I'd like us to make a hand-powered bar bender that stands on the workshop floor. Small fabricators and farm shops make hooks, brackets and U-bolts from mild steel bar, and most do it with a vice and a hammer. I expect to sell 2,000 a year, and it should cost us no more than about $180 to build. We're a welding and light machining shop: there's no money for press tools, and we have nobody to grind or hand-fit parts.

It has to bend flat bar up to 2 x 5/16 in, and round or square up to 5/8 in, cold. One person using both hands should never need more than 550 N. Inside diameters should run from 1 to 3 in, each no more than 30% bigger than the last, and a full U should come out of one setting. People also want nearly sharp right angles, under 5 mm inside radius, in flat up to 1 1/4 x 1/4 in. They must be able to repeat any angle without measuring. It should survive 15,000 bends of the heaviest bar, in grit and scale, and nobody will grease it.

The bar should lie 0.8 to 1.05 m above the floor. Keep the base within 300 mm square; customers bolt it to concrete with four M12 anchors of their own. Space is tight, so for light work nothing should sweep further than 850 mm from the bend. Two people carry it in from the van, so 30 kg at most with all its tooling, and the tooling needs a place on the machine.

## Design

## What the bar demands

The 5/8 in (15.9 mm) square bar is the worst case. Its plastic section modulus is 15.9³/4 ≈ 1,000 mm³, so it starts to bend at about 250 N m (250 MPa) and takes about 450 N m once it has hardened (450 MPa). The 2 x 5/16 in flat reaches about 360 N m.

At 550 N the hand must pull at least 450/0.55 = 820 mm from the pivot. If the contacts on the bar are 25 mm apart, each outer contact carries 450/0.025 = 18 kN and the middle one 36 kN. I take 25 mm as the closest permitted set-up.

## Choosing how to bend, hold and reach

| Choice | Option | Result |
|---|---|---|
| Bending | Push the bar between two rests | 12 kN on a 150 mm span (4M/L); needs a screw or jack, and a U takes several settings |
| | **Roll a die round a fixed centre die** | One pull makes the bend, and the centre die sets its radius |
| Die pins | Held at one end | 18 kN x 32 mm = 576 N m; at 650 MPa this needs a 21 mm pin, leaving about 2 mm of wall in a 1 in die |
| | **Held at both ends in U-shaped yokes** | The lever's 14 mm pin works at about 650 MPa |
| Lever | Fixed, ending at 850 mm | Mid-grip is at about 800 mm: 562 N, too much |
| | **Telescopic** | 495 N extended, short for light work |
| Hinge | Bronze bushes and a ground pin | Costs grinding and dislikes grit |
| | **Loose hardened pin in plain holes** | Also carries the centre die; the cost aim decides it |
| Post | 100 mm square, 5 mm wall | About 7 kg more, which passes 30 kg |
| | **70 mm square, 3 mm wall** | Twists 0.34° under 500 N m |

## Two yokes on one pin

The swing yoke has a 56 mm gap, for 50.8 mm bar. It is 72 mm high outside and nests in the fixed yoke's 74 mm gap. Both are 50 x 8 mm strap. One 14 mm pin through all four legs is hinge and die axle together.

The second die sits in one of six holes in the swing yoke. A block in one of five holes in the fixed yoke holds the bar's tail. Its bore is off centre, so its faces lie 11.55, 17.55, 20.55 and 26.55 mm from the pin and trim the gap to the bar. Set 1 mm further out, the 16.5 mm bore would leave only 10.55 - 16.5/2 = 2.3 mm of wall. A support lifts the block 10 mm, so the swing yoke's lower leg can pass beneath it.

Yoke holes are 14.8 mm before an 80 µm coat and tooling bores are 14.5 mm, so the pins keep 0.5 mm of play or more. The block's pin is 2 mm thicker, and its holes and bores are 2 mm wider.

With quarter-inch stock, seven dies are the fewest that keep the 30% step: 1, 1¼, 1½, 1¾, 2, 2½ and 3 in.

## Any angle, again and again

A ring round the fixed yoke's lower leg carries the lever's weight and has 17 stop holes, 16° apart. A drop-in pin gives coarse steps. A slotted stop covers 17.3° from any one hole, so no angle is left out. Both stops and the clamping screw stay within 7.5 mm of the ring, and the bar passes 8 mm above it.

## A sharp corner

No round die gives a 5 mm inside radius. A wedge on the block's pin does, with an edge of 1.5 mm radius. The bare centre pin holds the bar against it through a 6.6 mm gap, and the wedge's tail leans on the spacer between the fixed yoke's legs. Its 60° nose leaves 30° for overbending a right angle.

At the estimated 24 kN a 14 mm pin would see about 1,270 MPa in the wedge, above its yield of about 1,180. The block's pin is therefore 16 mm thick and sees 1,270 x (14/16)³ = 851 MPa. It doesn't pass through the pivot's holes, so the two long pins can't be swapped. Its own holes leave the fixed yoke's legs 33.2 mm of width, 6% less than 14.8 mm holes would.

## A lever that slides

Mid-grip is 908.5 mm from the pivot. The extension overlaps the lever tube by 182 mm and slides in by another 225 mm.

- Extension, 25 x 3 mm, at the tube's mouth: 495 N x 273.5 mm / 1,022 mm³ = 132 MPa.
- Lever tube, 32 x 3 mm, at the yoke: 495 N x 693.5 mm / 1,815 mm³ = 189 MPa.
- Weld there, at a fatigue class of 40 to 50 MPa: 2,000,000 x (class/189)³ = 19,000 to 37,000 bends. A 2 mm wall would give about 11,000 at class 45, which is too few.

## Down to the floor

Three M10 fasteners, outside the post where a spanner reaches, carry the head's torque into the top plate. At 500 N, bending at the post's foot is about 28 MPa, and the two pulled anchors take 500 x 933/(217.5 x 2) = 1.1 kN each. A 12 mm hole in the base vents the closed post.

Eight pegs on a leaning strip point 2° upward, so the dies stay on. The top peg has room for either the block or the wedge, so a ninth peg, on the back of the post, takes the wedge.

## Materials and processes at 2,000 a year

| Pieces | Material | Process and what it asks |
|---|---|---|
| Base, top plate, ring | S355 | Laser cut; eased corners; ring countersunk |
| Post | S235 | Sawn from stock tube |
| Rack, pegs | S355 | Strip laser cut and bent to one radius; rod plug welded from behind, the ninth peg fillet welded to the post |
| Yokes | S355 | Strap bent on a rotary bender, ends milled, both legs drilled together |
| Lever tube | S355 | Sawn, end coped to the yoke, cross drilled |
| Extension | S235 | Sawn, drilled, zinc plated |
| Hitch pins | 42CrMo4 | Turned, hardened, blackened; enough play to need no grinding |
| Pull loops | S235 | Bent from wire, closed into the pin heads |
| Dies | C45 | Turned from bar, oiled |
| Stop block | C45 | Sawn from square bar, drilled, blackened |
| Sharp-bend wedge | C45 | Investment cast outside, drilled, edge hardened, blackened |
| Spacers, support, stop pin | 11SMnPb30 | Turned and parted off, blackened |
| Slotted stop | S355 | Laser cut, recess milled, zinc plated |
| Grip | TPE | Moulded outside; bore smaller than the tube |

Stand, head and lever are MIG welded in jigs, then powder coated. We buy the M10 fasteners and washers, the clevis pin and its clip.

## Putting it together

1. Weld eight pegs into the rack, then the stand, with the ninth peg on the back of the post; weld the ring to the fixed yoke and the tube to the swing yoke. Coat all three weldments.
2. Set the short spacers and the head on the top plate. Fit the two countersunk screws, the long spacer and the rear bolt, and tighten from below.
3. Clamp the slotted stop at 60 N m.
4. Slide the extension into the lever, push on the grip, and fit the clevis pin and clip.
5. Close the loops into the pins. Nest the yokes, drop in the support, stop and hitch pins, and hang the tooling.

## Check against the brief

| Target | Verdict |
|---|---|
| Bar sizes | To be tested. The largest flat fits; with the square bar the centre pin is estimated at 850 to 1,150 MPa, against a yield of about 1,180 |
| 550 N | To be tested: 495 N at mid-grip and about 522 N with the second hand on the tube beside it, but friction at the dry pins comes on top. At an assumed coefficient of 0.2 the pivot alone adds 18 kN x 7 mm x 0.2 = 25 N m, which makes about 551 N; a longer extension or a wider closest set-up must be worked out before release |
| 1 to 3 in, 30% steps | Met: largest step 25% |
| U in one setting | Met for travel: at least 226° with the slotted stop drawn back in its first hole |
| Sharp corner under 5 mm | To be tested: the edge is 1.5 mm, and at the estimated 24 kN the wedge's 16 mm pin sees about 851 MPa, against a yield of about 1,180 |
| Any angle repeated | Met for coverage; the stop's grip is not enough yet, see the trade-offs |
| 15,000 heavy bends | To be tested; the estimate above covers only the lever tube's weld. The centre pin's fatigue life at up to 1,150 MPa has still to be worked out, and the closest set-up widened if it falls short |
| No greasing | To be tested: the pins are loose and there are no bearings, but wear in grit is unproven |
| No grinding | Missed: the ring's welds are dressed flush so that the lever can pass; they need milling instead, or a joint that stays below the surface |
| Bar height | Met: 904 to 955 mm |
| Base, anchors | Met: 235 mm square, 13.5 mm holes for M12 |
| 850 mm sweep | Met: 731 mm retracted |
| 30 kg | Met: stand 10.3 + head and lever 6.4 + dies 4.9 + block and wedge 1.7 = 23.3 kg |
| Tooling on the machine | Met: the dies and the block hang on the rack, the wedge on the back of the post |
| $180 | Not costed: material, labour, coating and bought parts have to be priced at 2,000 a year. Served by stock sections, loose fits and shared pins |

The lever is not for leaning on. The fixed yoke is estimated to start yielding at about 330 N straight down on the grip. It will be leaned on all the same, so before release both yokes, the ring, the top plate and both tubes of the lever must be made to carry an adult's full weight there. At 100 kg the lever tube would see 189 x 981/495 = 375 MPa, above its yield of 355 MPa; thicker yoke legs would lengthen the centre pin's span, so that pin must then be worked out again. This need is missed: the sections, their welds and the added weight have still to be worked out, and the model doesn't have the added strength yet.

Trade-offs, all accepted but the first:

- The slotted stop holds by friction, 7.2 to 9 kN against 6.6 kN at full pull. Tightened lightly, it slips. At 550 N the load is 7.3 kN, so it may slip even when tight. This one I don't accept: the stop needs a positive hold, such as teeth, which isn't in the model yet.
- In two of its holes the die pin rides on the ring and marks the coat.
- The fifth block hole is close to the long spacer, so the block fits there only with its shortest side towards the spacer.
- The support reaches only about 2.5 mm under the block's shortest side, chamfers included.
- The head has no dowels, and pegs and ring need welding jigs.

design.py (build123d, millimetres) builds the pieces and their assembly, and ends with product, the parts list, where each made piece names the folder of its shop programs. Its other words: bodies: what moves as one, the first standing still; joins: how the copies of a body hold; joints: a tree, each at 0 in the pose drawn; after: joints that move first; holds_by: the pair that keeps a setting, or hand, or load; flexible: thin and springy; stops: copies that meet at the end of a range; order: each copy with the way it comes from, and how far; show: about six seconds of the product at work; stands: false if it is held, hung or bolted down; mounted: what a wall, door or bench holds; slack: loose by nature, but captive; bends: pressed aside as the other moves; yearly: how many are made in a year; spec: the ratings, loads, sizes and flows of such a product.

FILE: design.py
"""Floor-standing compact bar bender: a stand with a die rack, a fixed yoke with a stop ring, and a telescopic lever."""
from math import asin, ceil, cos, degrees, radians, sin, tan

from build123d import *


# Weld beads are not drawn
EDGE = 0.5  # broken edges

# Stand
BASE, BASE_T, BASE_CLIP = 235, 8, 6
ANCHOR_PITCH, ANCHOR_HOLE = 200, 13.5  # ISO 273 clearance for M12 floor anchors
VENT = 12  # vents and drains the post
POST, POST_WALL, POST_R, POST_H = 70, 3, 6, 870  # EN 10219 tube
TOP_T, CORNER_R = 6, 6
TOP_HALF = [(-42, 48), (-22, 68), (-8, 68), (75, 15)]  # half of a clipped triangle

# Die rack, measured down the strip from its top end
RACK_TOP, RACK_W, RACK_T, RACK_BEND_R = 795, 40, 4, 5
RACK_RUN, RACK_FOOT, RACK_TILT, KICK_ANGLE = 630, 40, 2, 35
PEGS = [73, 216, 253, 306, 360, 420, 486, 572]
PEG_D, PEG_L = 8, 52
PEG_HOLE, PLUG_DEPTH = 8.4, 2  # recess for a flush plug weld from behind

# Yokes and ring, measured from the pivot
PIVOT_X = -95  # from the post's axis
STRAP_W, STRAP_T, YOKE_L, NOSE_R = 50, 8, 215, 19
NOSE_TAPER = 8
FIXED_GAP, SWING_GAP = 74, 56
YOKE_HOLE = 14.8  # the hanging lever lands on the ring and the upper leg before it can pinch the centre pin
YOKE_HOLE_MOUTH, HOLE_PITCH, SMALL_HOLE = 16, 21, 10.5
BLOCK_HOLES = [40 + k * HOLE_PITCH for k in range(5)]
DIE_HOLES = [45 + k * HOLE_PITCH for k in range(6)]
REAR_BOLT_X, BOLT_HOLE = 150, 11  # ISO 273 clearance for M10
RING_R, RING_W, SCREW_ANGLE = 92.5, 30, 35
GUSSET_X, GUSSET_R = 55, 20  # the ring widens inward round its countersinks
WELD_GAP = 0.15  # lets the ring drop over the leg
STOP_ANGLES = [52 + k * 16 for k in range(17)]
CSK_SEAT = 23  # sinks the ISO 10642 M10 heads under the swing yoke's path
SPACER_D, LONG_SPACER_H = 22, FIXED_GAP - 0.5  # slides in between the coated legs, which the rear bolt draws onto it
SHORT_SPACER_H = 4  # between head and top plate

# Lever
TUBE_D, TUBE_WALL, TUBE_L = 32, 3, 420
EXT_D, EXT_WALL, EXT_L = 25, 3, 500
EXT_OVERLAP, EXT_TRAVEL = 182, 225
LOCK_HOLE, LOCK_FROM_END = 6.5, 20
GRIP_L, GRIP_MOUTH_R = 95, 14.5
GRIP_BEAD, GRIP_BELLY = [(12, 0), (15.5, 4), (16, 10), (15, 15)], (17, 52)  # radius, distance from the closed end
GRIP_END, GRIP_BORE, GRIP_LEAD = 3, 23.5, 1.2  # the bore as moulded
FLUTES, FLUTE_R, FLUTE_PATH = 14, 2, [(17.2, 15), (18.3, 52), (16.7, GRIP_L)]  # the flutes follow the belly, and run out at both ends

# Hitch pins and their pull loops
PIN_D, LONG_PIN_L, SHORT_PIN_L, PIN_ROOT_R = 14, 100, 75, 0.8
BLOCK_PIN_D = 16  # the sharp-bend wedge would bend a thinner one
PIN_TIP = 3  # finds the lower hole, and lifts the die pin onto the ring
HEAD_D, HEAD_H, HEAD_R, LOOP_HOLE, LOOP_Z, PIN_TURN = 20, 22, 3, 4, 10, 15
BLOCK_PIN_X, DIE_PIN_X = BLOCK_HOLES[2], DIE_HOLES[4]
LOOP_WIRE, LOOP_R, LOOP_LEG = 3.5, 6, 34
LOOP_SPLAY, LOOP_END = 20, 9

# Dies, block and stops
DIES = [25.4, 31.75, 38.1, 44.45, 50.8, 63.5, 76.2]  # 1 to 3 in
DIE_H, DIE_CHAMFER, PIN_HOLE = 50, 1, 14.5
BLOCK, BLOCK_H, BLOCK_BORE, BLOCK_OFFSET, BLOCK_HANG = 38.1, 47.6, 16.5, (7.5, 1.5), -4
SUPPORT_D, SUPPORT_H, SUPPORT_X = 24, 10, BLOCK_PIN_X + HOLE_PITCH
STOP_PIN_D, STOP_PIN_L, STOP_PIN_ANGLE = 10.6, 12, STOP_ANGLES[2]
# Both stops stay lower than the swing yoke's lower leg, so that the bar passes over them
STOP_HEAD_D, STOP_HEAD_H = 16, 7
STOP_W, STOP_T, STOP_SLOT = 30, 6, 23  # the slot spans one step of the ring
STOP_RECESS, STOP_FLOOR = 22.5, 2  # sinks the stop bolt's head

# Sharp-bend attachment: a wedge, measured from its bore
WEDGE_X, WEDGE_THROAT = BLOCK_HOLES[1], 6.6  # flat bar to 6.4 mm passes between its face and the centre pin
WEDGE_R, WEDGE_BACK, WEDGE_FACE, WEDGE_TAIL = 15, 25, 70, 95
WEDGE_WALL, POCKET_X, POCKET_L, POCKET_R = 8, 15, 65, 3  # the tail is cored, the nose stays solid behind its edge
WEDGE_ANGLE, WEDGE_EDGE_R = 60, 1.5  # the bending edge leaves room to overbend
WEDGE_HANG, PEG_WELD = -58, 3  # it hangs clear of its peg's weld bead

# Bought: M10 x 1.5 fasteners, an ISO 2341 clevis pin and its clip
M10, HEX_AF, HEX_H, HEX_CHAMFER, NUT_H = 10, 16, 6.4, 1, 8.4
CSK_D, SOCKET_AF, SOCKET_DEPTH = 22.4, 6, 4.4
FLANGE_D, FLANGE_T, BUTTON_D, BUTTON_H = 21.9, 2, 17, 5.5  # ISO 7380-2
WASHER_D, WASHER_BORE, WASHER_T, LOCK_WASHER_T = 20, 10.5, 2, 0.5  # lock washers are drawn pressed flat
CLAMP_WASHER_D, CLAMP_WASHER_T = 25, 4  # DIN 7349, spares the coat under the ring
REAR_BOLT_L, RING_SCREW_L, STOP_BOLT_L = 120, 35, 25
CLEVIS_D, CLEVIS_L, CLEVIS_HEAD_D, CLEVIS_HEAD_H, CLIP_HOLE, CLIP_Z = 6, 40, 10, 2, 1.6, -36.8
CLIP_WIRE, CLIP_BEND_R = 1.2, 2
CLIP_PATH = [(-9, 0), (17, 0), (17, 6), (11, 6), (5, 1.4), (0, 4), (-5, 1.4), (-9, 3.5)]

# Sizes that follow
TOP_Z = BASE_T + POST_H
DECK_Z = TOP_Z + TOP_T + SHORT_SPACER_H + STRAP_T  # top of the ring and of the lower leg
FIXED_R, SWING_R = FIXED_GAP / 2 + STRAP_T, SWING_GAP / 2 + STRAP_T
KICK = RACK_RUN * sin(radians(RACK_TILT)) / sin(radians(KICK_ANGLE))
LOOP_REACH = 2 * LOOP_R + LOOP_LEG * cos(radians(LOOP_SPLAY))
EXT_HOLES = [EXT_OVERLAP - LOCK_FROM_END + shift for shift in (0, EXT_TRAVEL)]
FACE_SLOPE = degrees(asin((WEDGE_R + WEDGE_THROAT + PIN_D / 2) / WEDGE_X))
TAIL_SLOPE = degrees(asin((WEDGE_R + SPACER_D / 2) / (REAR_BOLT_X - WEDGE_X)))
RING_SCREWS = [Vector(RING_R, 0).rotate(Axis.Z, side * SCREW_ANGLE) for side in (-1, 1)]
MOUNTS = [Vector(PIVOT_X, 0) + p for p in (*RING_SCREWS, (REAR_BOLT_X, 0))]
UP, DOWN = (Align.CENTER, Align.CENTER, Align.MIN), (Align.CENTER, Align.CENTER, Align.MAX)


def polar(length, angle):
    return Vector(length, 0).rotate(Axis.Z, angle)


def make_base_plate():
    with BuildPart() as plate:
        with BuildSketch() as plan:
            Rectangle(BASE, BASE)
            chamfer(plan.vertices(), BASE_CLIP)
            Circle(VENT / 2, mode=Mode.SUBTRACT)
            with GridLocations(ANCHOR_PITCH, ANCHOR_PITCH, 2, 2):
                Circle(ANCHOR_HOLE / 2, mode=Mode.SUBTRACT)
        extrude(amount=BASE_T)
    return plate.part


def make_post():
    with BuildPart() as post:
        with BuildSketch():
            RectangleRounded(POST, POST, POST_R)
            offset(amount=-POST_WALL, mode=Mode.SUBTRACT)
        extrude(amount=POST_H)
    return post.part


def make_top_plate():
    with BuildPart() as plate:
        with BuildSketch() as plan:
            Polygon(*[(x, -y) for x, y in TOP_HALF], *TOP_HALF[::-1], align=None)
            fillet(plan.vertices(), CORNER_R)
            with Locations(MOUNTS):
                Circle(BOLT_HOLE / 2, mode=Mode.SUBTRACT)
        extrude(amount=TOP_T)
    return plate.part


def make_rack():
    """Leans out from the post so that the pegs point upward, then kicks back to a flat foot."""
    top, knee = Vector(0, 0, RACK_T / 2), Vector(RACK_RUN, 0, RACK_T / 2)
    heel = knee + Vector(KICK, 0).rotate(Axis.Y, RACK_TILT + KICK_ANGLE)
    toe = heel + Vector(RACK_FOOT, 0).rotate(Axis.Y, RACK_TILT)
    with BuildPart() as rack:
        with BuildLine():
            FilletPolyline(top, knee, heel, toe, radius=RACK_BEND_R + RACK_T / 2)
        with BuildSketch(Plane.YZ):
            Rectangle(RACK_W, RACK_T, align=(Align.CENTER, Align.MIN))
        sweep()
        with Locations([(x, 0) for x in PEGS]):
            Hole(PEG_HOLE / 2)
    return rack.part


def make_peg():
    with BuildPart() as peg:
        Cylinder(PEG_D / 2, PEG_L, align=UP)
        chamfer(peg.edges().filter_by(GeomType.CIRCLE), EDGE)
    return peg.part


def leg_plan():
    """A yoke's leg: a round nose about the pivot that widens to the strap."""
    flank = polar(NOSE_R, 90 + NOSE_TAPER)
    shoulder = flank.X + (STRAP_W / 2 - flank.Y) / tan(radians(NOSE_TAPER))
    with BuildSketch() as plan:
        with BuildLine():
            Polyline(flank, (shoulder, STRAP_W / 2), (YOKE_L, STRAP_W / 2), (YOKE_L, 0))
            mirror(about=Plane.XZ)
            ThreePointArc(flank, (-NOSE_R, 0), (flank.X, -flank.Y))
        make_face()
    return plan.sketch


def yoke(r, pin_holes, pin_d=PIN_D):
    """A strap bent into a U of outside radius r, drilled through both legs in line."""
    with BuildPart() as strap:
        with BuildSketch(Plane.XZ):
            SlotOverall(2 * YOKE_L, 2 * r)
            offset(amount=-STRAP_T, mode=Mode.SUBTRACT)
        extrude(amount=STRAP_W / 2, both=True)
        extrude(leg_plan(), r, both=True, mode=Mode.INTERSECT)
        for x, wider in ((0, 0), *[(x, pin_d - PIN_D) for x in pin_holes]):
            with Locations((x, 0, r)):
                CounterSinkHole((YOKE_HOLE + wider) / 2, (YOKE_HOLE_MOUTH + wider) / 2, counter_sink_angle=90)
        with Locations((pin_holes[0] / 2, 0)):
            Hole(SMALL_HOLE / 2)
    return strap.part


def make_fixed_yoke():
    with BuildPart() as fixed:
        add(yoke(FIXED_R, BLOCK_HOLES, BLOCK_PIN_D))
        with Locations((REAR_BOLT_X, 0)):
            Hole(BOLT_HOLE / 2)
    return fixed.part


def make_swing_yoke():
    return yoke(SWING_R, DIE_HOLES)


def ring_plan():
    """An open ring whose wide ends are welded to the edges of the fixed yoke's lower leg."""
    with BuildSketch() as opening:
        Circle(RING_R - RING_W / 2)
        split(bisect_by=Plane.YZ.offset(GUSSET_X), keep=Keep.BOTTOM)
        fillet(opening.vertices(), GUSSET_R)
    with BuildSketch() as plan:
        Circle(RING_R + RING_W / 2)
        add(opening.sketch, mode=Mode.SUBTRACT)
        Rectangle(YOKE_L, STRAP_W + 2 * WELD_GAP, align=(Align.MIN, Align.CENTER), mode=Mode.SUBTRACT)
        with Locations([polar(RING_R, angle) for angle in STOP_ANGLES]):
            Circle(BOLT_HOLE / 2, mode=Mode.SUBTRACT)
    return plan.sketch


def make_ring():
    with BuildPart() as ring:
        extrude(ring_plan(), STRAP_T)
        with Locations([p + (0, 0, STRAP_T) for p in RING_SCREWS]):
            CounterSinkHole(BOLT_HOLE / 2, CSK_SEAT / 2, counter_sink_angle=90)
    return ring.part


def make_lever_tube():
    """Runs along x from the swing yoke's crown, to which its end is coped."""
    with BuildPart() as tube:
        with BuildSketch(Plane.YZ.offset(TUBE_L)):
            Circle(TUBE_D / 2)
            Circle(TUBE_D / 2 - TUBE_WALL, mode=Mode.SUBTRACT)
        extrude(amount=-TUBE_L - SWING_R)
        with Locations((-SWING_R, 0)):
            Cylinder(SWING_R, STRAP_W, rotation=(90, 0, 90), mode=Mode.SUBTRACT)
        with Locations((TUBE_L - LOCK_FROM_END, 0)):
            Hole(LOCK_HOLE / 2)
    return tube.part


def make_extension():
    with BuildPart() as tube:
        with BuildSketch(Plane.YZ):
            Circle(EXT_D / 2)
            Circle(EXT_D / 2 - EXT_WALL, mode=Mode.SUBTRACT)
        extrude(amount=EXT_L)
        with Locations([(x, 0) for x in EXT_HOLES]):
            Hole(LOCK_HOLE / 2)
    return tube.part


def make_grip():
    """A fluted barrel with a bead at its closed end; the bore stretches over the extension."""
    with BuildPart() as flute:
        with BuildLine(Plane.XZ) as path:
            ThreePointArc(FLUTE_PATH)
        with BuildSketch(Plane(path.line @ 0, z_dir=path.line % 0)):
            Circle(FLUTE_R)
        sweep()
    with BuildPart() as grip:
        with BuildSketch(Plane.XZ):
            with BuildLine():
                Spline(GRIP_BEAD)
                ThreePointArc(GRIP_BEAD[-1], GRIP_BELLY, (GRIP_MOUTH_R, GRIP_L))
                Polyline((GRIP_MOUTH_R, GRIP_L), (0, GRIP_L), (0, 0), GRIP_BEAD[0])
            make_face()
        revolve(axis=Axis.Z)
        with PolarLocations(0, FLUTES):
            add(flute.part, mode=Mode.SUBTRACT)
        with Locations((0, 0, GRIP_L)):
            CounterSinkHole(GRIP_BORE / 2, GRIP_BORE / 2 + GRIP_LEAD, GRIP_L - GRIP_END, counter_sink_angle=90)
    return grip.part


def hitch_pin(length, d=PIN_D):
    with BuildPart() as pin:
        Cylinder(HEAD_D / 2, HEAD_H, align=UP)
        Cylinder(d / 2, length, align=DOWN)
        under_head = pin.edges().filter_by(GeomType.CIRCLE).group_by(Axis.Z)[1]
        fillet(under_head.sort_by(SortBy.RADIUS)[0], PIN_ROOT_R)
        fillet(pin.edges().sort_by(Axis.Z)[-1], HEAD_R)
        chamfer(pin.edges().sort_by(Axis.Z)[0], PIN_TIP)
        with Locations(Location((0, 0, LOOP_Z), (90, 0, 0))):
            Hole(LOOP_HOLE / 2)
    return pin.part


def make_long_hitch_pin():
    return hitch_pin(LONG_PIN_L)


def make_thick_hitch_pin():
    return hitch_pin(LONG_PIN_L, BLOCK_PIN_D)


def make_short_hitch_pin():
    return hitch_pin(SHORT_PIN_L)


def loop_path(opened):
    with BuildLine() as path:
        for side, spread in ((1, 0), (-1, opened)):
            nose = JernArc((LOOP_REACH, 0), (0, side), LOOP_R, side * (90 - LOOP_SPLAY - spread))
            leg = PolarLine(nose @ 1, LOOP_LEG + LOOP_R * radians(spread), direction=nose % 1)
            corner = JernArc(leg @ 1, leg % 1, LOOP_R, side * (90 + LOOP_SPLAY))
            PolarLine(corner @ 1, LOOP_END, direction=corner % 1)
    return path.wire()


def make_pull_loop(opened=0):
    """A wire triangle whose two ends are closed into the pin's cross hole."""
    path = loop_path(opened)
    with BuildPart() as loop:
        with BuildSketch(Plane(path @ 0, z_dir=path % 0)):
            Circle(LOOP_WIRE / 2)
        sweep(path=path)
    return loop.part


def bush(d, bore, height, edge):
    with BuildPart() as part:
        Cylinder(d / 2, height, align=UP)
        chamfer(part.edges().filter_by(GeomType.CIRCLE), edge)
        Hole(bore / 2)
        chamfer(part.edges(Select.LAST).filter_by(GeomType.CIRCLE), EDGE)
    return part.part


def make_die(d):
    return bush(d, PIN_HOLE, DIE_H, DIE_CHAMFER)


def make_long_spacer():
    return bush(SPACER_D, BOLT_HOLE, LONG_SPACER_H, EDGE)


def make_short_spacer():
    return bush(SPACER_D, BOLT_HOLE, SHORT_SPACER_H, EDGE)


def make_stop_block():
    """Each of its four sides lies at another distance from the bore."""
    with BuildPart() as block:
        with Locations(BLOCK_OFFSET):
            Box(BLOCK, BLOCK, BLOCK_H, align=UP)
        Hole(BLOCK_BORE / 2)
        chamfer(block.edges().filter_by(Plane.XY), EDGE)
    return block.part


def wedge_plan():
    with BuildSketch() as plan:
        with BuildLine():
            boss = CenterArc((0, 0), WEDGE_R, 270 - FACE_SLOPE, FACE_SLOPE + TAIL_SLOPE)
            flank = PolarLine(boss @ 0, WEDGE_FACE, 180 - FACE_SLOPE)
            relief = PolarLine(flank @ 1, WEDGE_BACK - (flank @ 1).Y, WEDGE_ANGLE - FACE_SLOPE, length_mode=LengthMode.VERTICAL)
            tail = PolarLine(boss @ 1, WEDGE_TAIL, TAIL_SLOPE)
            Polyline(relief @ 1, ((tail @ 1).X, WEDGE_BACK), tail @ 1)
        make_face()
        fillet([corner for corner in plan.vertices() if corner.Y > 0], WEDGE_EDGE_R)
    return plan.sketch


def wedge_casting():
    with BuildPart() as pocket:
        with Locations((POCKET_X, WEDGE_BACK - WEDGE_WALL, WEDGE_WALL)):
            Box(POCKET_L, WEDGE_BACK + WEDGE_R, DIE_H - 2 * WEDGE_WALL, align=(Align.MIN, Align.MAX, Align.MIN))
        fillet(pocket.edges(), POCKET_R)
    with BuildPart() as wedge:
        extrude(wedge_plan(), DIE_H)
        chamfer(wedge.edges().filter_by(Plane.XY), EDGE)
        add(pocket.part, mode=Mode.SUBTRACT)
    return wedge.part


def make_sharp_bend_attachment():
    """Takes the block's place in the second hole, on the support in the third, with x along the fixed yoke.
    Its tail bears on the long spacer, the bare centre pin holds the bar to its face, and the lever's die folds the bar over its edge."""
    with BuildPart() as wedge:
        add(wedge_casting())
        Hole(BLOCK_BORE / 2)
        chamfer(wedge.edges(Select.LAST).filter_by(GeomType.CIRCLE), EDGE)
    return wedge.part


def stud(head_d, head_h, shank_d, shank_l):
    with BuildPart() as part:
        Cylinder(head_d / 2, head_h, align=UP)
        Cylinder(shank_d / 2, shank_l, align=DOWN)
        rims = part.edges().sort_by(Axis.Z)
        chamfer([rims[0], rims[-1]], EDGE)
    return part.part


def make_block_support():
    """Stands in the hole behind the block's pin, and lifts the block to the level of the dies."""
    return stud(SUPPORT_D, SUPPORT_H, BLOCK_PIN_D, STRAP_T)


def make_stop_pin():
    return stud(STOP_HEAD_D, STOP_HEAD_H, STOP_PIN_D, STOP_PIN_L)


def make_adjustable_stop():
    with BuildPart() as stop:
        with BuildSketch():
            SlotCenterToCenter(STOP_SLOT, STOP_W)
            SlotCenterToCenter(STOP_SLOT, BOLT_HOLE, mode=Mode.SUBTRACT)
        extrude(amount=STOP_T)
        with BuildSketch(Plane.XY.offset(STOP_FLOOR)):
            SlotCenterToCenter(STOP_SLOT, STOP_RECESS)
        extrude(amount=STOP_T, mode=Mode.SUBTRACT)
    return stop.part


def hexagon(height):
    with BuildPart() as part:
        Cylinder(HEX_AF / 2 / cos(radians(30)), height, align=UP)
        chamfer(part.edges().filter_by(GeomType.CIRCLE), HEX_CHAMFER)
        with BuildSketch():
            RegularPolygon(HEX_AF / 2, 6, major_radius=False)
        extrude(amount=height, mode=Mode.INTERSECT)
    return part.part


def make_bolt(length):
    with BuildPart() as bolt:
        add(hexagon(HEX_H))
        Cylinder(M10 / 2, length, align=DOWN)
    return bolt.part


def make_nut():
    with BuildPart() as nut:
        add(hexagon(NUT_H))
        Hole(M10 / 2)
    return nut.part


def make_ring_screw():
    with BuildPart() as screw:
        Cone(M10 / 2, CSK_D / 2, (CSK_D - M10) / 2, align=DOWN)
        Cylinder(M10 / 2, RING_SCREW_L, align=DOWN)
        with BuildSketch():
            RegularPolygon(SOCKET_AF / 2, 6, major_radius=False)
        extrude(amount=-SOCKET_DEPTH, mode=Mode.SUBTRACT)
    return screw.part


def make_stop_bolt():
    with BuildPart() as bolt:
        Cylinder(BUTTON_D / 2, BUTTON_H, align=UP)
        fillet(bolt.edges().sort_by(Axis.Z)[-1], BUTTON_H - EDGE)
        Cylinder(FLANGE_D / 2, FLANGE_T, align=UP)
        Cylinder(M10 / 2, STOP_BOLT_L, align=DOWN)
        with BuildSketch(Plane.XY.offset(BUTTON_H)):
            RegularPolygon(SOCKET_AF / 2, 6, major_radius=False)
        extrude(amount=-SOCKET_DEPTH, mode=Mode.SUBTRACT)
    return bolt.part


def make_washer(thickness, d=WASHER_D):
    with BuildPart() as washer:
        Cylinder(d / 2, thickness, align=UP)
        Hole(WASHER_BORE / 2)
    return washer.part


def make_clevis_pin():
    with BuildPart() as pin:
        Cylinder(CLEVIS_HEAD_D / 2, CLEVIS_HEAD_H, align=UP)
        Cylinder(CLEVIS_D / 2, CLEVIS_L, align=DOWN)
        chamfer(pin.edges().sort_by(Axis.Z)[0], EDGE)
        with Locations(Location((0, 0, CLIP_Z), (0, 90, 0))):
            Hole(CLIP_HOLE / 2)
    return pin.part


def make_hairpin_clip():
    with BuildPart() as clip:
        with BuildLine():
            FilletPolyline(CLIP_PATH, radius=CLIP_BEND_R)
        with BuildSketch(Plane(CLIP_PATH[0], z_dir=(1, 0, 0))):
            Circle(CLIP_WIRE / 2)
        sweep()
    return clip.part


def fallen_loop(pin, lift=0):
    """The place of a loop whose nose lies on the yoke."""
    return pin * Pos(Z=LOOP_Z) * Rot(Y=degrees(asin((LOOP_Z + lift - LOOP_WIRE / 2) / LOOP_REACH)))

def clear_angle(d, distance):
    """Whole degrees between the lever and a round stop when the swing yoke's edge meets it."""
    return ceil(degrees(asin((STRAP_W + d) / 2 / distance)))


def made(material, finish, *names, **more):
    return {name: {"folder": name.lower().replace(" ", "_"), "material": material, "finish": finish, **more} for name in names}


def copies(name, count):
    return [f"{name}-{k + 1}" for k in range(count)]


def slide(name, on, moves, place, axis, out, home=0, **more):
    return {"name": name, "type": "slide", "on": on, "moves": moves, "at": place.position, "axis": axis, "range": [home, out], **more}


def put(way, travel, *names):
    return {"put": names, "from": way, "travel": travel}


# Places
ABOVE, BELOW, LEFT, FRONT, BACK = (0, 0, 1), (0, 0, -1), (-1, 0, 0), (0, -1, 0), (0, 1, 0)
PEG_WAY = Vector(FRONT).rotate(Axis.X, -RACK_TILT)
RACK = Pos(0, -POST / 2, RACK_TOP) * Rot(90 - RACK_TILT, 0, -90)
HUNG = [RACK * Pos(x + (bore - PEG_D) / 2, 0, RACK_T) for x, bore in zip(PEGS, [BLOCK_BORE] + [PIN_HOLE] * len(DIES))]
DECK = Pos(PIVOT_X, 0, DECK_Z)
PIVOT = DECK * Pos(Z=FIXED_GAP / 2)
LEVER = PIVOT * Rot(Z=180)  # drawn in the middle of its play; its weight lays it on the ring
EXTENSION = LEVER * Pos(X=YOKE_L + TUBE_L - EXT_OVERLAP)

CLEVIS = LEVER * Pos(YOKE_L + TUBE_L - LOCK_FROM_END, 0, TUBE_D / 2) * Rot(Z=-90)
CLIP = CLEVIS * Pos(Z=CLIP_Z)
STOP_PIN = DECK * Pos(polar(RING_R, STOP_PIN_ANGLE))
STOP_SKEW = clear_angle(STOP_W + 2 * STOP_SLOT, RING_R)  # points at the lever's edge, so that the lever cannot swivel it
STOP = DECK * Rot(Z=STOP_ANGLES[0]) * Pos(X=RING_R) * Rot(Z=90 + STOP_SKEW)
BLOCK_PIN_LIFT = LONG_PIN_L - 2 * FIXED_R - SHORT_SPACER_H  # its tip stands on the top plate
CENTRE_PIN = PIVOT * Pos(Z=FIXED_R) * Rot(Z=-PIN_TURN)
BLOCK_PIN = PIVOT * Pos(BLOCK_PIN_X, 0, FIXED_R + BLOCK_PIN_LIFT) * Rot(Z=PIN_TURN)
DIE_PIN = PIVOT * Pos(-DIE_PIN_X, 0, SWING_R) * Rot(Z=PIN_TURN)  # in the two holes over the ring, its tip rides on the ring
LOOPS = [fallen_loop(CENTRE_PIN), fallen_loop(BLOCK_PIN, BLOCK_PIN_LIFT), fallen_loop(DIE_PIN)]
REAR_SEAT = PIVOT * Pos(REAR_BOLT_X, 0, FIXED_R)
NUT_SEATS = [*[Pos(p.X, p.Y, TOP_Z - WASHER_T) for p in MOUNTS[:2]], Pos(MOUNTS[2].X, 0, TOP_Z), STOP * Pos(Z=-STRAP_T - CLAMP_WASHER_T)]
BACK_PEG = Rot(Z=180) * RACK  # on the back of the post, level with the top of the rack
HUNG_WEDGE = BACK_PEG * Pos((BLOCK_BORE - PEG_D) / 2, 0, PEG_WELD)

# Travel
SWING_START = 180 - clear_angle(BLOCK_PIN_D, BLOCK_PIN_X)
SWING_END = STOP_ANGLES[0] + clear_angle(STOP_W, RING_R) - 180
AT_STOP_PIN = STOP_PIN_ANGLE + clear_angle(STOP_HEAD_D, RING_R) - 180
EXT_HOME = EXT_OVERLAP + GRIP_L - GRIP_END - EXT_L
CLIP_PULL, STOP_PIN_LIFT = 20, 25

# Names
ORANGE = "#f97f08 paint"
DIE_NAMES = [f"Die {round(d)}" for d in DIES]
STORED = {name.lower(): f"{name}-1" for name in ("Stop block", *DIE_NAMES)}
PINS = {"centre pin": "Long hitch pin-1", "block pin": "Thick hitch pin-1", "die pin": "Short hitch pin-1"}
PEG_COPIES, LOOP_COPIES = copies("Peg", len(PEGS)), copies("Pull loop", len(PINS))
POST_PEG = f"Peg-{len(PEGS) + 1}"

if __name__ == "__main__":
    assembly = Compound(children=[
        Location() * make_base_plate(),  # Base plate-1
        Pos(Z=BASE_T) * make_post(),  # Post-1
        Pos(Z=TOP_Z) * make_top_plate(),  # Top plate-1
        RACK * make_rack(),  # Rack-1
        *[place * make_peg() for place in (*[RACK * Pos(x, 0, PLUG_DEPTH) for x in PEGS], BACK_PEG * Pos(Z=WELD_GAP))],  # Peg
        *[Pos(p.X, p.Y, TOP_Z + TOP_T) * make_short_spacer() for p in MOUNTS],  # Short spacer
        PIVOT * make_fixed_yoke(),  # Fixed yoke-1
        DECK * Pos(Z=-STRAP_T) * make_ring(),  # Ring-1
        DECK * Pos(X=REAR_BOLT_X) * make_long_spacer(),  # Long spacer-1
        DECK * Pos(X=SUPPORT_X) * make_block_support(),  # Block support-1
        STOP_PIN * make_stop_pin(),  # Stop pin-1
        STOP * Pos(X=STOP_SLOT / 2) * make_adjustable_stop(),  # Adjustable stop-1
        *[DECK * Pos(p.X, p.Y, (CSK_D - CSK_SEAT) / 2) * make_ring_screw() for p in RING_SCREWS],  # Ring screw
        REAR_SEAT * Pos(Z=WASHER_T) * make_bolt(REAR_BOLT_L),  # Rear bolt-1
        NUT_SEATS[3] * make_washer(CLAMP_WASHER_T, CLAMP_WASHER_D),  # Clamp washer-1
        STOP * Pos(Z=STOP_FLOOR) * make_stop_bolt(),  # Stop bolt-1
        *[seat * make_washer(WASHER_T) for seat in (*NUT_SEATS[:2], REAR_SEAT)],  # Washer
        *[seat * Pos(Z=-LOCK_WASHER_T) * make_washer(LOCK_WASHER_T) for seat in NUT_SEATS],  # Lock washer
        *[seat * Pos(Z=-LOCK_WASHER_T - NUT_H) * make_nut() for seat in NUT_SEATS],  # Nut
        LEVER * make_swing_yoke(),  # Swing yoke-1
        LEVER * Pos(X=YOKE_L) * make_lever_tube(),  # Lever tube-1
        EXTENSION * make_extension(),  # Extension-1
        EXTENSION * Pos(X=EXT_L + GRIP_END) * Rot(Y=-90) * make_grip(),  # Grip-1
        CLEVIS * make_clevis_pin(),  # Clevis pin-1
        CLIP * make_hairpin_clip(),  # Hairpin clip-1
        CENTRE_PIN * make_long_hitch_pin(),  # Long hitch pin-1
        BLOCK_PIN * make_thick_hitch_pin(),  # Thick hitch pin-1
        DIE_PIN * make_short_hitch_pin(),  # Short hitch pin-1
        *[place * make_pull_loop() for place in LOOPS],  # Pull loop
        HUNG[0] * Rot(Z=BLOCK_HANG) * make_stop_block(),  # Stop block-1
        HUNG[1] * make_die(DIES[0]),  # Die 25-1
        HUNG[2] * make_die(DIES[1]),  # Die 32-1
        HUNG[3] * make_die(DIES[2]),  # Die 38-1
        HUNG[4] * make_die(DIES[3]),  # Die 44-1
        HUNG[5] * make_die(DIES[4]),  # Die 51-1
        HUNG[6] * make_die(DIES[5]),  # Die 64-1
        HUNG[7] * make_die(DIES[6]),  # Die 76-1
        HUNG_WEDGE * Rot(Z=WEDGE_HANG) * make_sharp_bend_attachment(),  # Sharp bend attachment-1
    ])

product = {
    "name": "Floor-standing manual bar bender",
    "yearly": 2000,
    "pieces": {
        **made("mild steel S235", ORANGE, "Post"),
        **made("structural steel S355", ORANGE, "Base plate", "Top plate", "Rack", "Peg", "Fixed yoke", "Ring", "Swing yoke", "Lever tube"),
        **made("mild steel S235", "zinc steel", "Extension"),
        **made("structural steel S355", "zinc steel", "Adjustable stop"),
        **made("free-cutting steel 11SMnPb30", "blackened steel", "Long spacer", "Short spacer", "Block support", "Stop pin"),
        **made("alloy steel 42CrMo4", "blackened steel", "Long hitch pin", "Thick hitch pin", "Short hitch pin"),
        **made("mild steel S235", "blackened steel", "Pull loop", set=True),
        **made("steel C45", "blackened steel", "Stop block", "Sharp bend attachment"),
        **made("steel C45", "steel", *DIE_NAMES),
        **made("TPE", "black rubber", "Grip"),
        "Rear bolt": {"bought": f"ISO4017 M10x{REAR_BOLT_L}"},
        "Stop bolt": {"bought": f"flanged button head screw ISO 7380-2 M10x{STOP_BOLT_L}, class 10.9", "material": "steel", "finish": "zinc steel",
                      "threads": [{"male": True, "d": M10, "pitch": 1.5, "from": [0, 0, 0], "to": [0, 0, -STOP_BOLT_L]}]},  # tightened to 60 N m
        "Clamp washer": {"bought": "thick washer DIN 7349 M10", "material": "steel", "finish": "zinc steel"},
        "Ring screw": {"bought": f"ISO10642 M10x{RING_SCREW_L}", "finish": "zinc steel"},
        "Washer": {"bought": "ISO7089 M10"},
        "Lock washer": {"bought": "DIN137 M10", "finish": "zinc steel"},
        "Nut": {"bought": "ISO4032 M10x1.5 class 10"},
        "Clevis pin": {"bought": f"clevis pin ISO 2341 B {CLEVIS_D} x {CLEVIS_L}", "material": "steel", "finish": "zinc steel"},
        "Hairpin clip": {"bought": f"hairpin clip {CLIP_WIRE} mm", "material": "spring steel", "finish": "zinc steel", "flexible": True},
    },
    "bodies": {
        "frame": ["Base plate-1"],
        "lever": ["Swing yoke-1", "Lever tube-1"],
        "extension": ["Extension-1", "Grip-1"],
        "clevis pin": ["Clevis pin-1"],
        "clip": ["Hairpin clip-1"],
        "stop pin": ["Stop pin-1"],
        "adjustable stop": ["Adjustable stop-1"],
        "sharp bend attachment": ["Sharp bend attachment-1"],
        **{body: [copy] for body, copy in (PINS | STORED).items()},
        **{f"{pin} loop": [loop] for pin, loop in zip(PINS, LOOP_COPIES)},
    },
    "joins": [
        *[[piece, "Post-1", "weld"] for piece in ("Base plate-1", "Top plate-1", "Rack-1")],  # MIG fillets
        *[[peg, "Rack-1", "weld"] for peg in PEG_COPIES],  # MIG plug welds from behind, in a jig, so the dies seat on the strip
        [POST_PEG, "Post-1", "weld"],  # MIG fillet all round, in a jig
        ["Ring-1", "Fixed yoke-1", "weld"],  # MIG butt welds from both sides, on a centring jig, dressed flush
        ["Lever tube-1", "Swing yoke-1", "weld"],  # MIG fillet all round
        ["Grip-1", "Extension-1", "press"],
        ["Block support-1", "Fixed yoke-1", "rests"],
    ],
    "joints": [
        # With the adjustable stop unbolted the lever swings on to the block's pin, and without the centre pin it comes off
        {"name": "swing", "type": "hinge", "on": "frame", "moves": "lever", "at": PIVOT.position, "axis": ABOVE,
         "range": [SWING_END, SWING_START], "after": {"set stop": -STOP_SLOT}, "holds_by": "hand"},
        # Slackened, the stop also swivels, and its bolt goes in any hole of the ring
        slide("set stop", "frame", "adjustable stop", STOP, Plane(STOP).x_dir, 0, -STOP_SLOT, holds_by=["Stop bolt-1", "Adjustable stop-1"]),
        # Left in any hole of the ring, the stop pin ends the swing there
        slide("take stop pin", "frame", "stop pin", STOP_PIN, ABOVE, STOP_PIN_LIFT, loose=True),
        slide("unlock", "lever", "clevis pin", CLEVIS, ABOVE, CLEVIS_L, comes_out=True, after={"unclip": CLIP_PULL}, holds_by="hand"),
        slide("unclip", "clevis pin", "clip", CLIP, BACK, CLIP_PULL, comes_out=True),  # once off, it stays in the hand
        # The unpinned extension and all pins also turn, and block pin and die pin go in any hole of their rows
        slide("extend", "lever", "extension", EXTENSION, LEFT, EXT_OVERLAP, EXT_HOME, comes_out=True,
              after={"unclip": CLIP_PULL, "unlock": CLEVIS_L}, holds_by=["Clevis pin-1", "Extension-1"]),
        slide("lift centre pin", "frame", "centre pin", CENTRE_PIN, ABOVE, LONG_PIN_L, comes_out=True),
        slide("lift block pin", "frame", "block pin", BLOCK_PIN, ABOVE, LONG_PIN_L, comes_out=True),
        slide("lift die pin", "lever", "die pin", DIE_PIN, ABOVE, SHORT_PIN_L, comes_out=True),
        # For a bend, two dies and the block leave the rack and turn on the three hitch pins
        *[slide(f"take {body}", "frame", body, place, PEG_WAY, PEG_L, loose=True) for body, place in zip(STORED, HUNG)],
        slide("take sharp bend attachment", "frame", "sharp bend attachment", HUNG_WEDGE, Plane(BACK_PEG).z_dir, PEG_L, loose=True),
        *[{"name": f"{pin} loop", "type": "hinge", "on": pin, "moves": f"{pin} loop", "at": place.position,
           "axis": -Plane(place).y_dir, "slack": True} for pin, place in zip(PINS, LOOPS)],
    ],
    "stops": [
        {"joint": "swing", "at": SWING_START, "between": ["Swing yoke-1", "Thick hitch pin-1"]},
        {"joint": "swing", "at": SWING_END, "between": ["Swing yoke-1", "Adjustable stop-1"]},
        {"joint": "extend", "at": EXT_HOME, "between": ["Grip-1", "Lever tube-1"]},
    ],
    "bends": [["Hairpin clip-1", "Clevis pin-1"]],
    "order": [  # stand, head and lever are each welded and powder coated before anything else goes on
        {"put": ["Base plate-1"]},
        put(ABOVE, 30, "Post-1"),
        put(ABOVE, 30, "Top plate-1"),
        {"group": "rack", "steps": [{"put": ["Rack-1"]}, put(PEG_WAY, 20, *PEG_COPIES)]},
        put(FRONT, 40, "@rack"),
        put(BACK, 40, POST_PEG),
        put(ABOVE, 20, *copies("Short spacer", len(MOUNTS))),
        {"group": "head", "steps": [{"put": ["Fixed yoke-1"]}, put(BELOW, 20, "Ring-1")]},
        put(ABOVE, 30, "@head"),
        put(ABOVE, 40, "Ring screw-1", "Ring screw-2"),
        put(FRONT, 50, "Long spacer-1"),
        put(ABOVE, 20, "Adjustable stop-1"),
        put(ABOVE, 20, "Washer-3"),
        put(ABOVE, 130, "Rear bolt-1", "Stop bolt-1"),
        put(BELOW, 30, "Washer-1", "Washer-2", "Clamp washer-1"),
        put(BELOW, 30, *copies("Lock washer", len(NUT_SEATS))),
        put(BELOW, 30, *copies("Nut", len(NUT_SEATS))),
        {"group": "lever", "steps": [
            {"put": ["Swing yoke-1"]}, put(LEFT, 20, "Lever tube-1"), put(LEFT, 190, "Extension-1"), put(LEFT, 110, "Grip-1"),
            put(ABOVE, 50, "Clevis pin-1"), put(BACK, 30, "Hairpin clip-1")]},
        put(LEFT, 140, "@lever"),
        {"put": ["Block support-1"], "path": [[0, 0, 15], [0, -50, 0]]},
        put(ABOVE, 20, "Stop pin-1"),
        *[{"group": pin, "steps": [{"put": [PINS[pin]]}, {"put": [loop], "path": [Plane(place).y_dir * LOOP_END, Plane(place).x_dir * 30]}]}
          for pin, place, loop in zip(PINS, LOOPS, LOOP_COPIES)],
        *[put(ABOVE, 110, f"@{pin}") for pin in PINS],
        put(PEG_WAY, 60, *STORED.values()),
        put(Plane(BACK_PEG).z_dir, 60, "Sharp bend attachment-1"),
    ],
    "show": [
        {"move": {"swing": 130}, "seconds": 1.2},
        {"move": {"swing": AT_STOP_PIN}, "seconds": 2.5},
        {"move": {"swing": 0}, "seconds": 0.9},
        {"move": {"unclip": CLIP_PULL}, "seconds": 0.2},
        {"move": {"unlock": CLEVIS_L}, "seconds": 0.3},
        {"move": {"extend": -EXT_TRAVEL}, "seconds": 0.8},
        {"move": {"unlock": 0}, "seconds": 0.3},
        {"move": {"unclip": 0}, "seconds": 0.2},
    ],
    "spec": {
        "size": [None, None, 1010],
        "grams": 20000,
        "work": [{"drive": "swing", "by": "arm", "out": "swing", "travel": 200, "newtons": 250000}],
        "loads": [{"joint": "swing", "newtons": 500}, {"joint": "swing", "newton_metres": 450}],
    },
    "stands": False,
    "mounted": ["Base plate-1"],  # on four M12 floor anchors, which the installer supplies
}
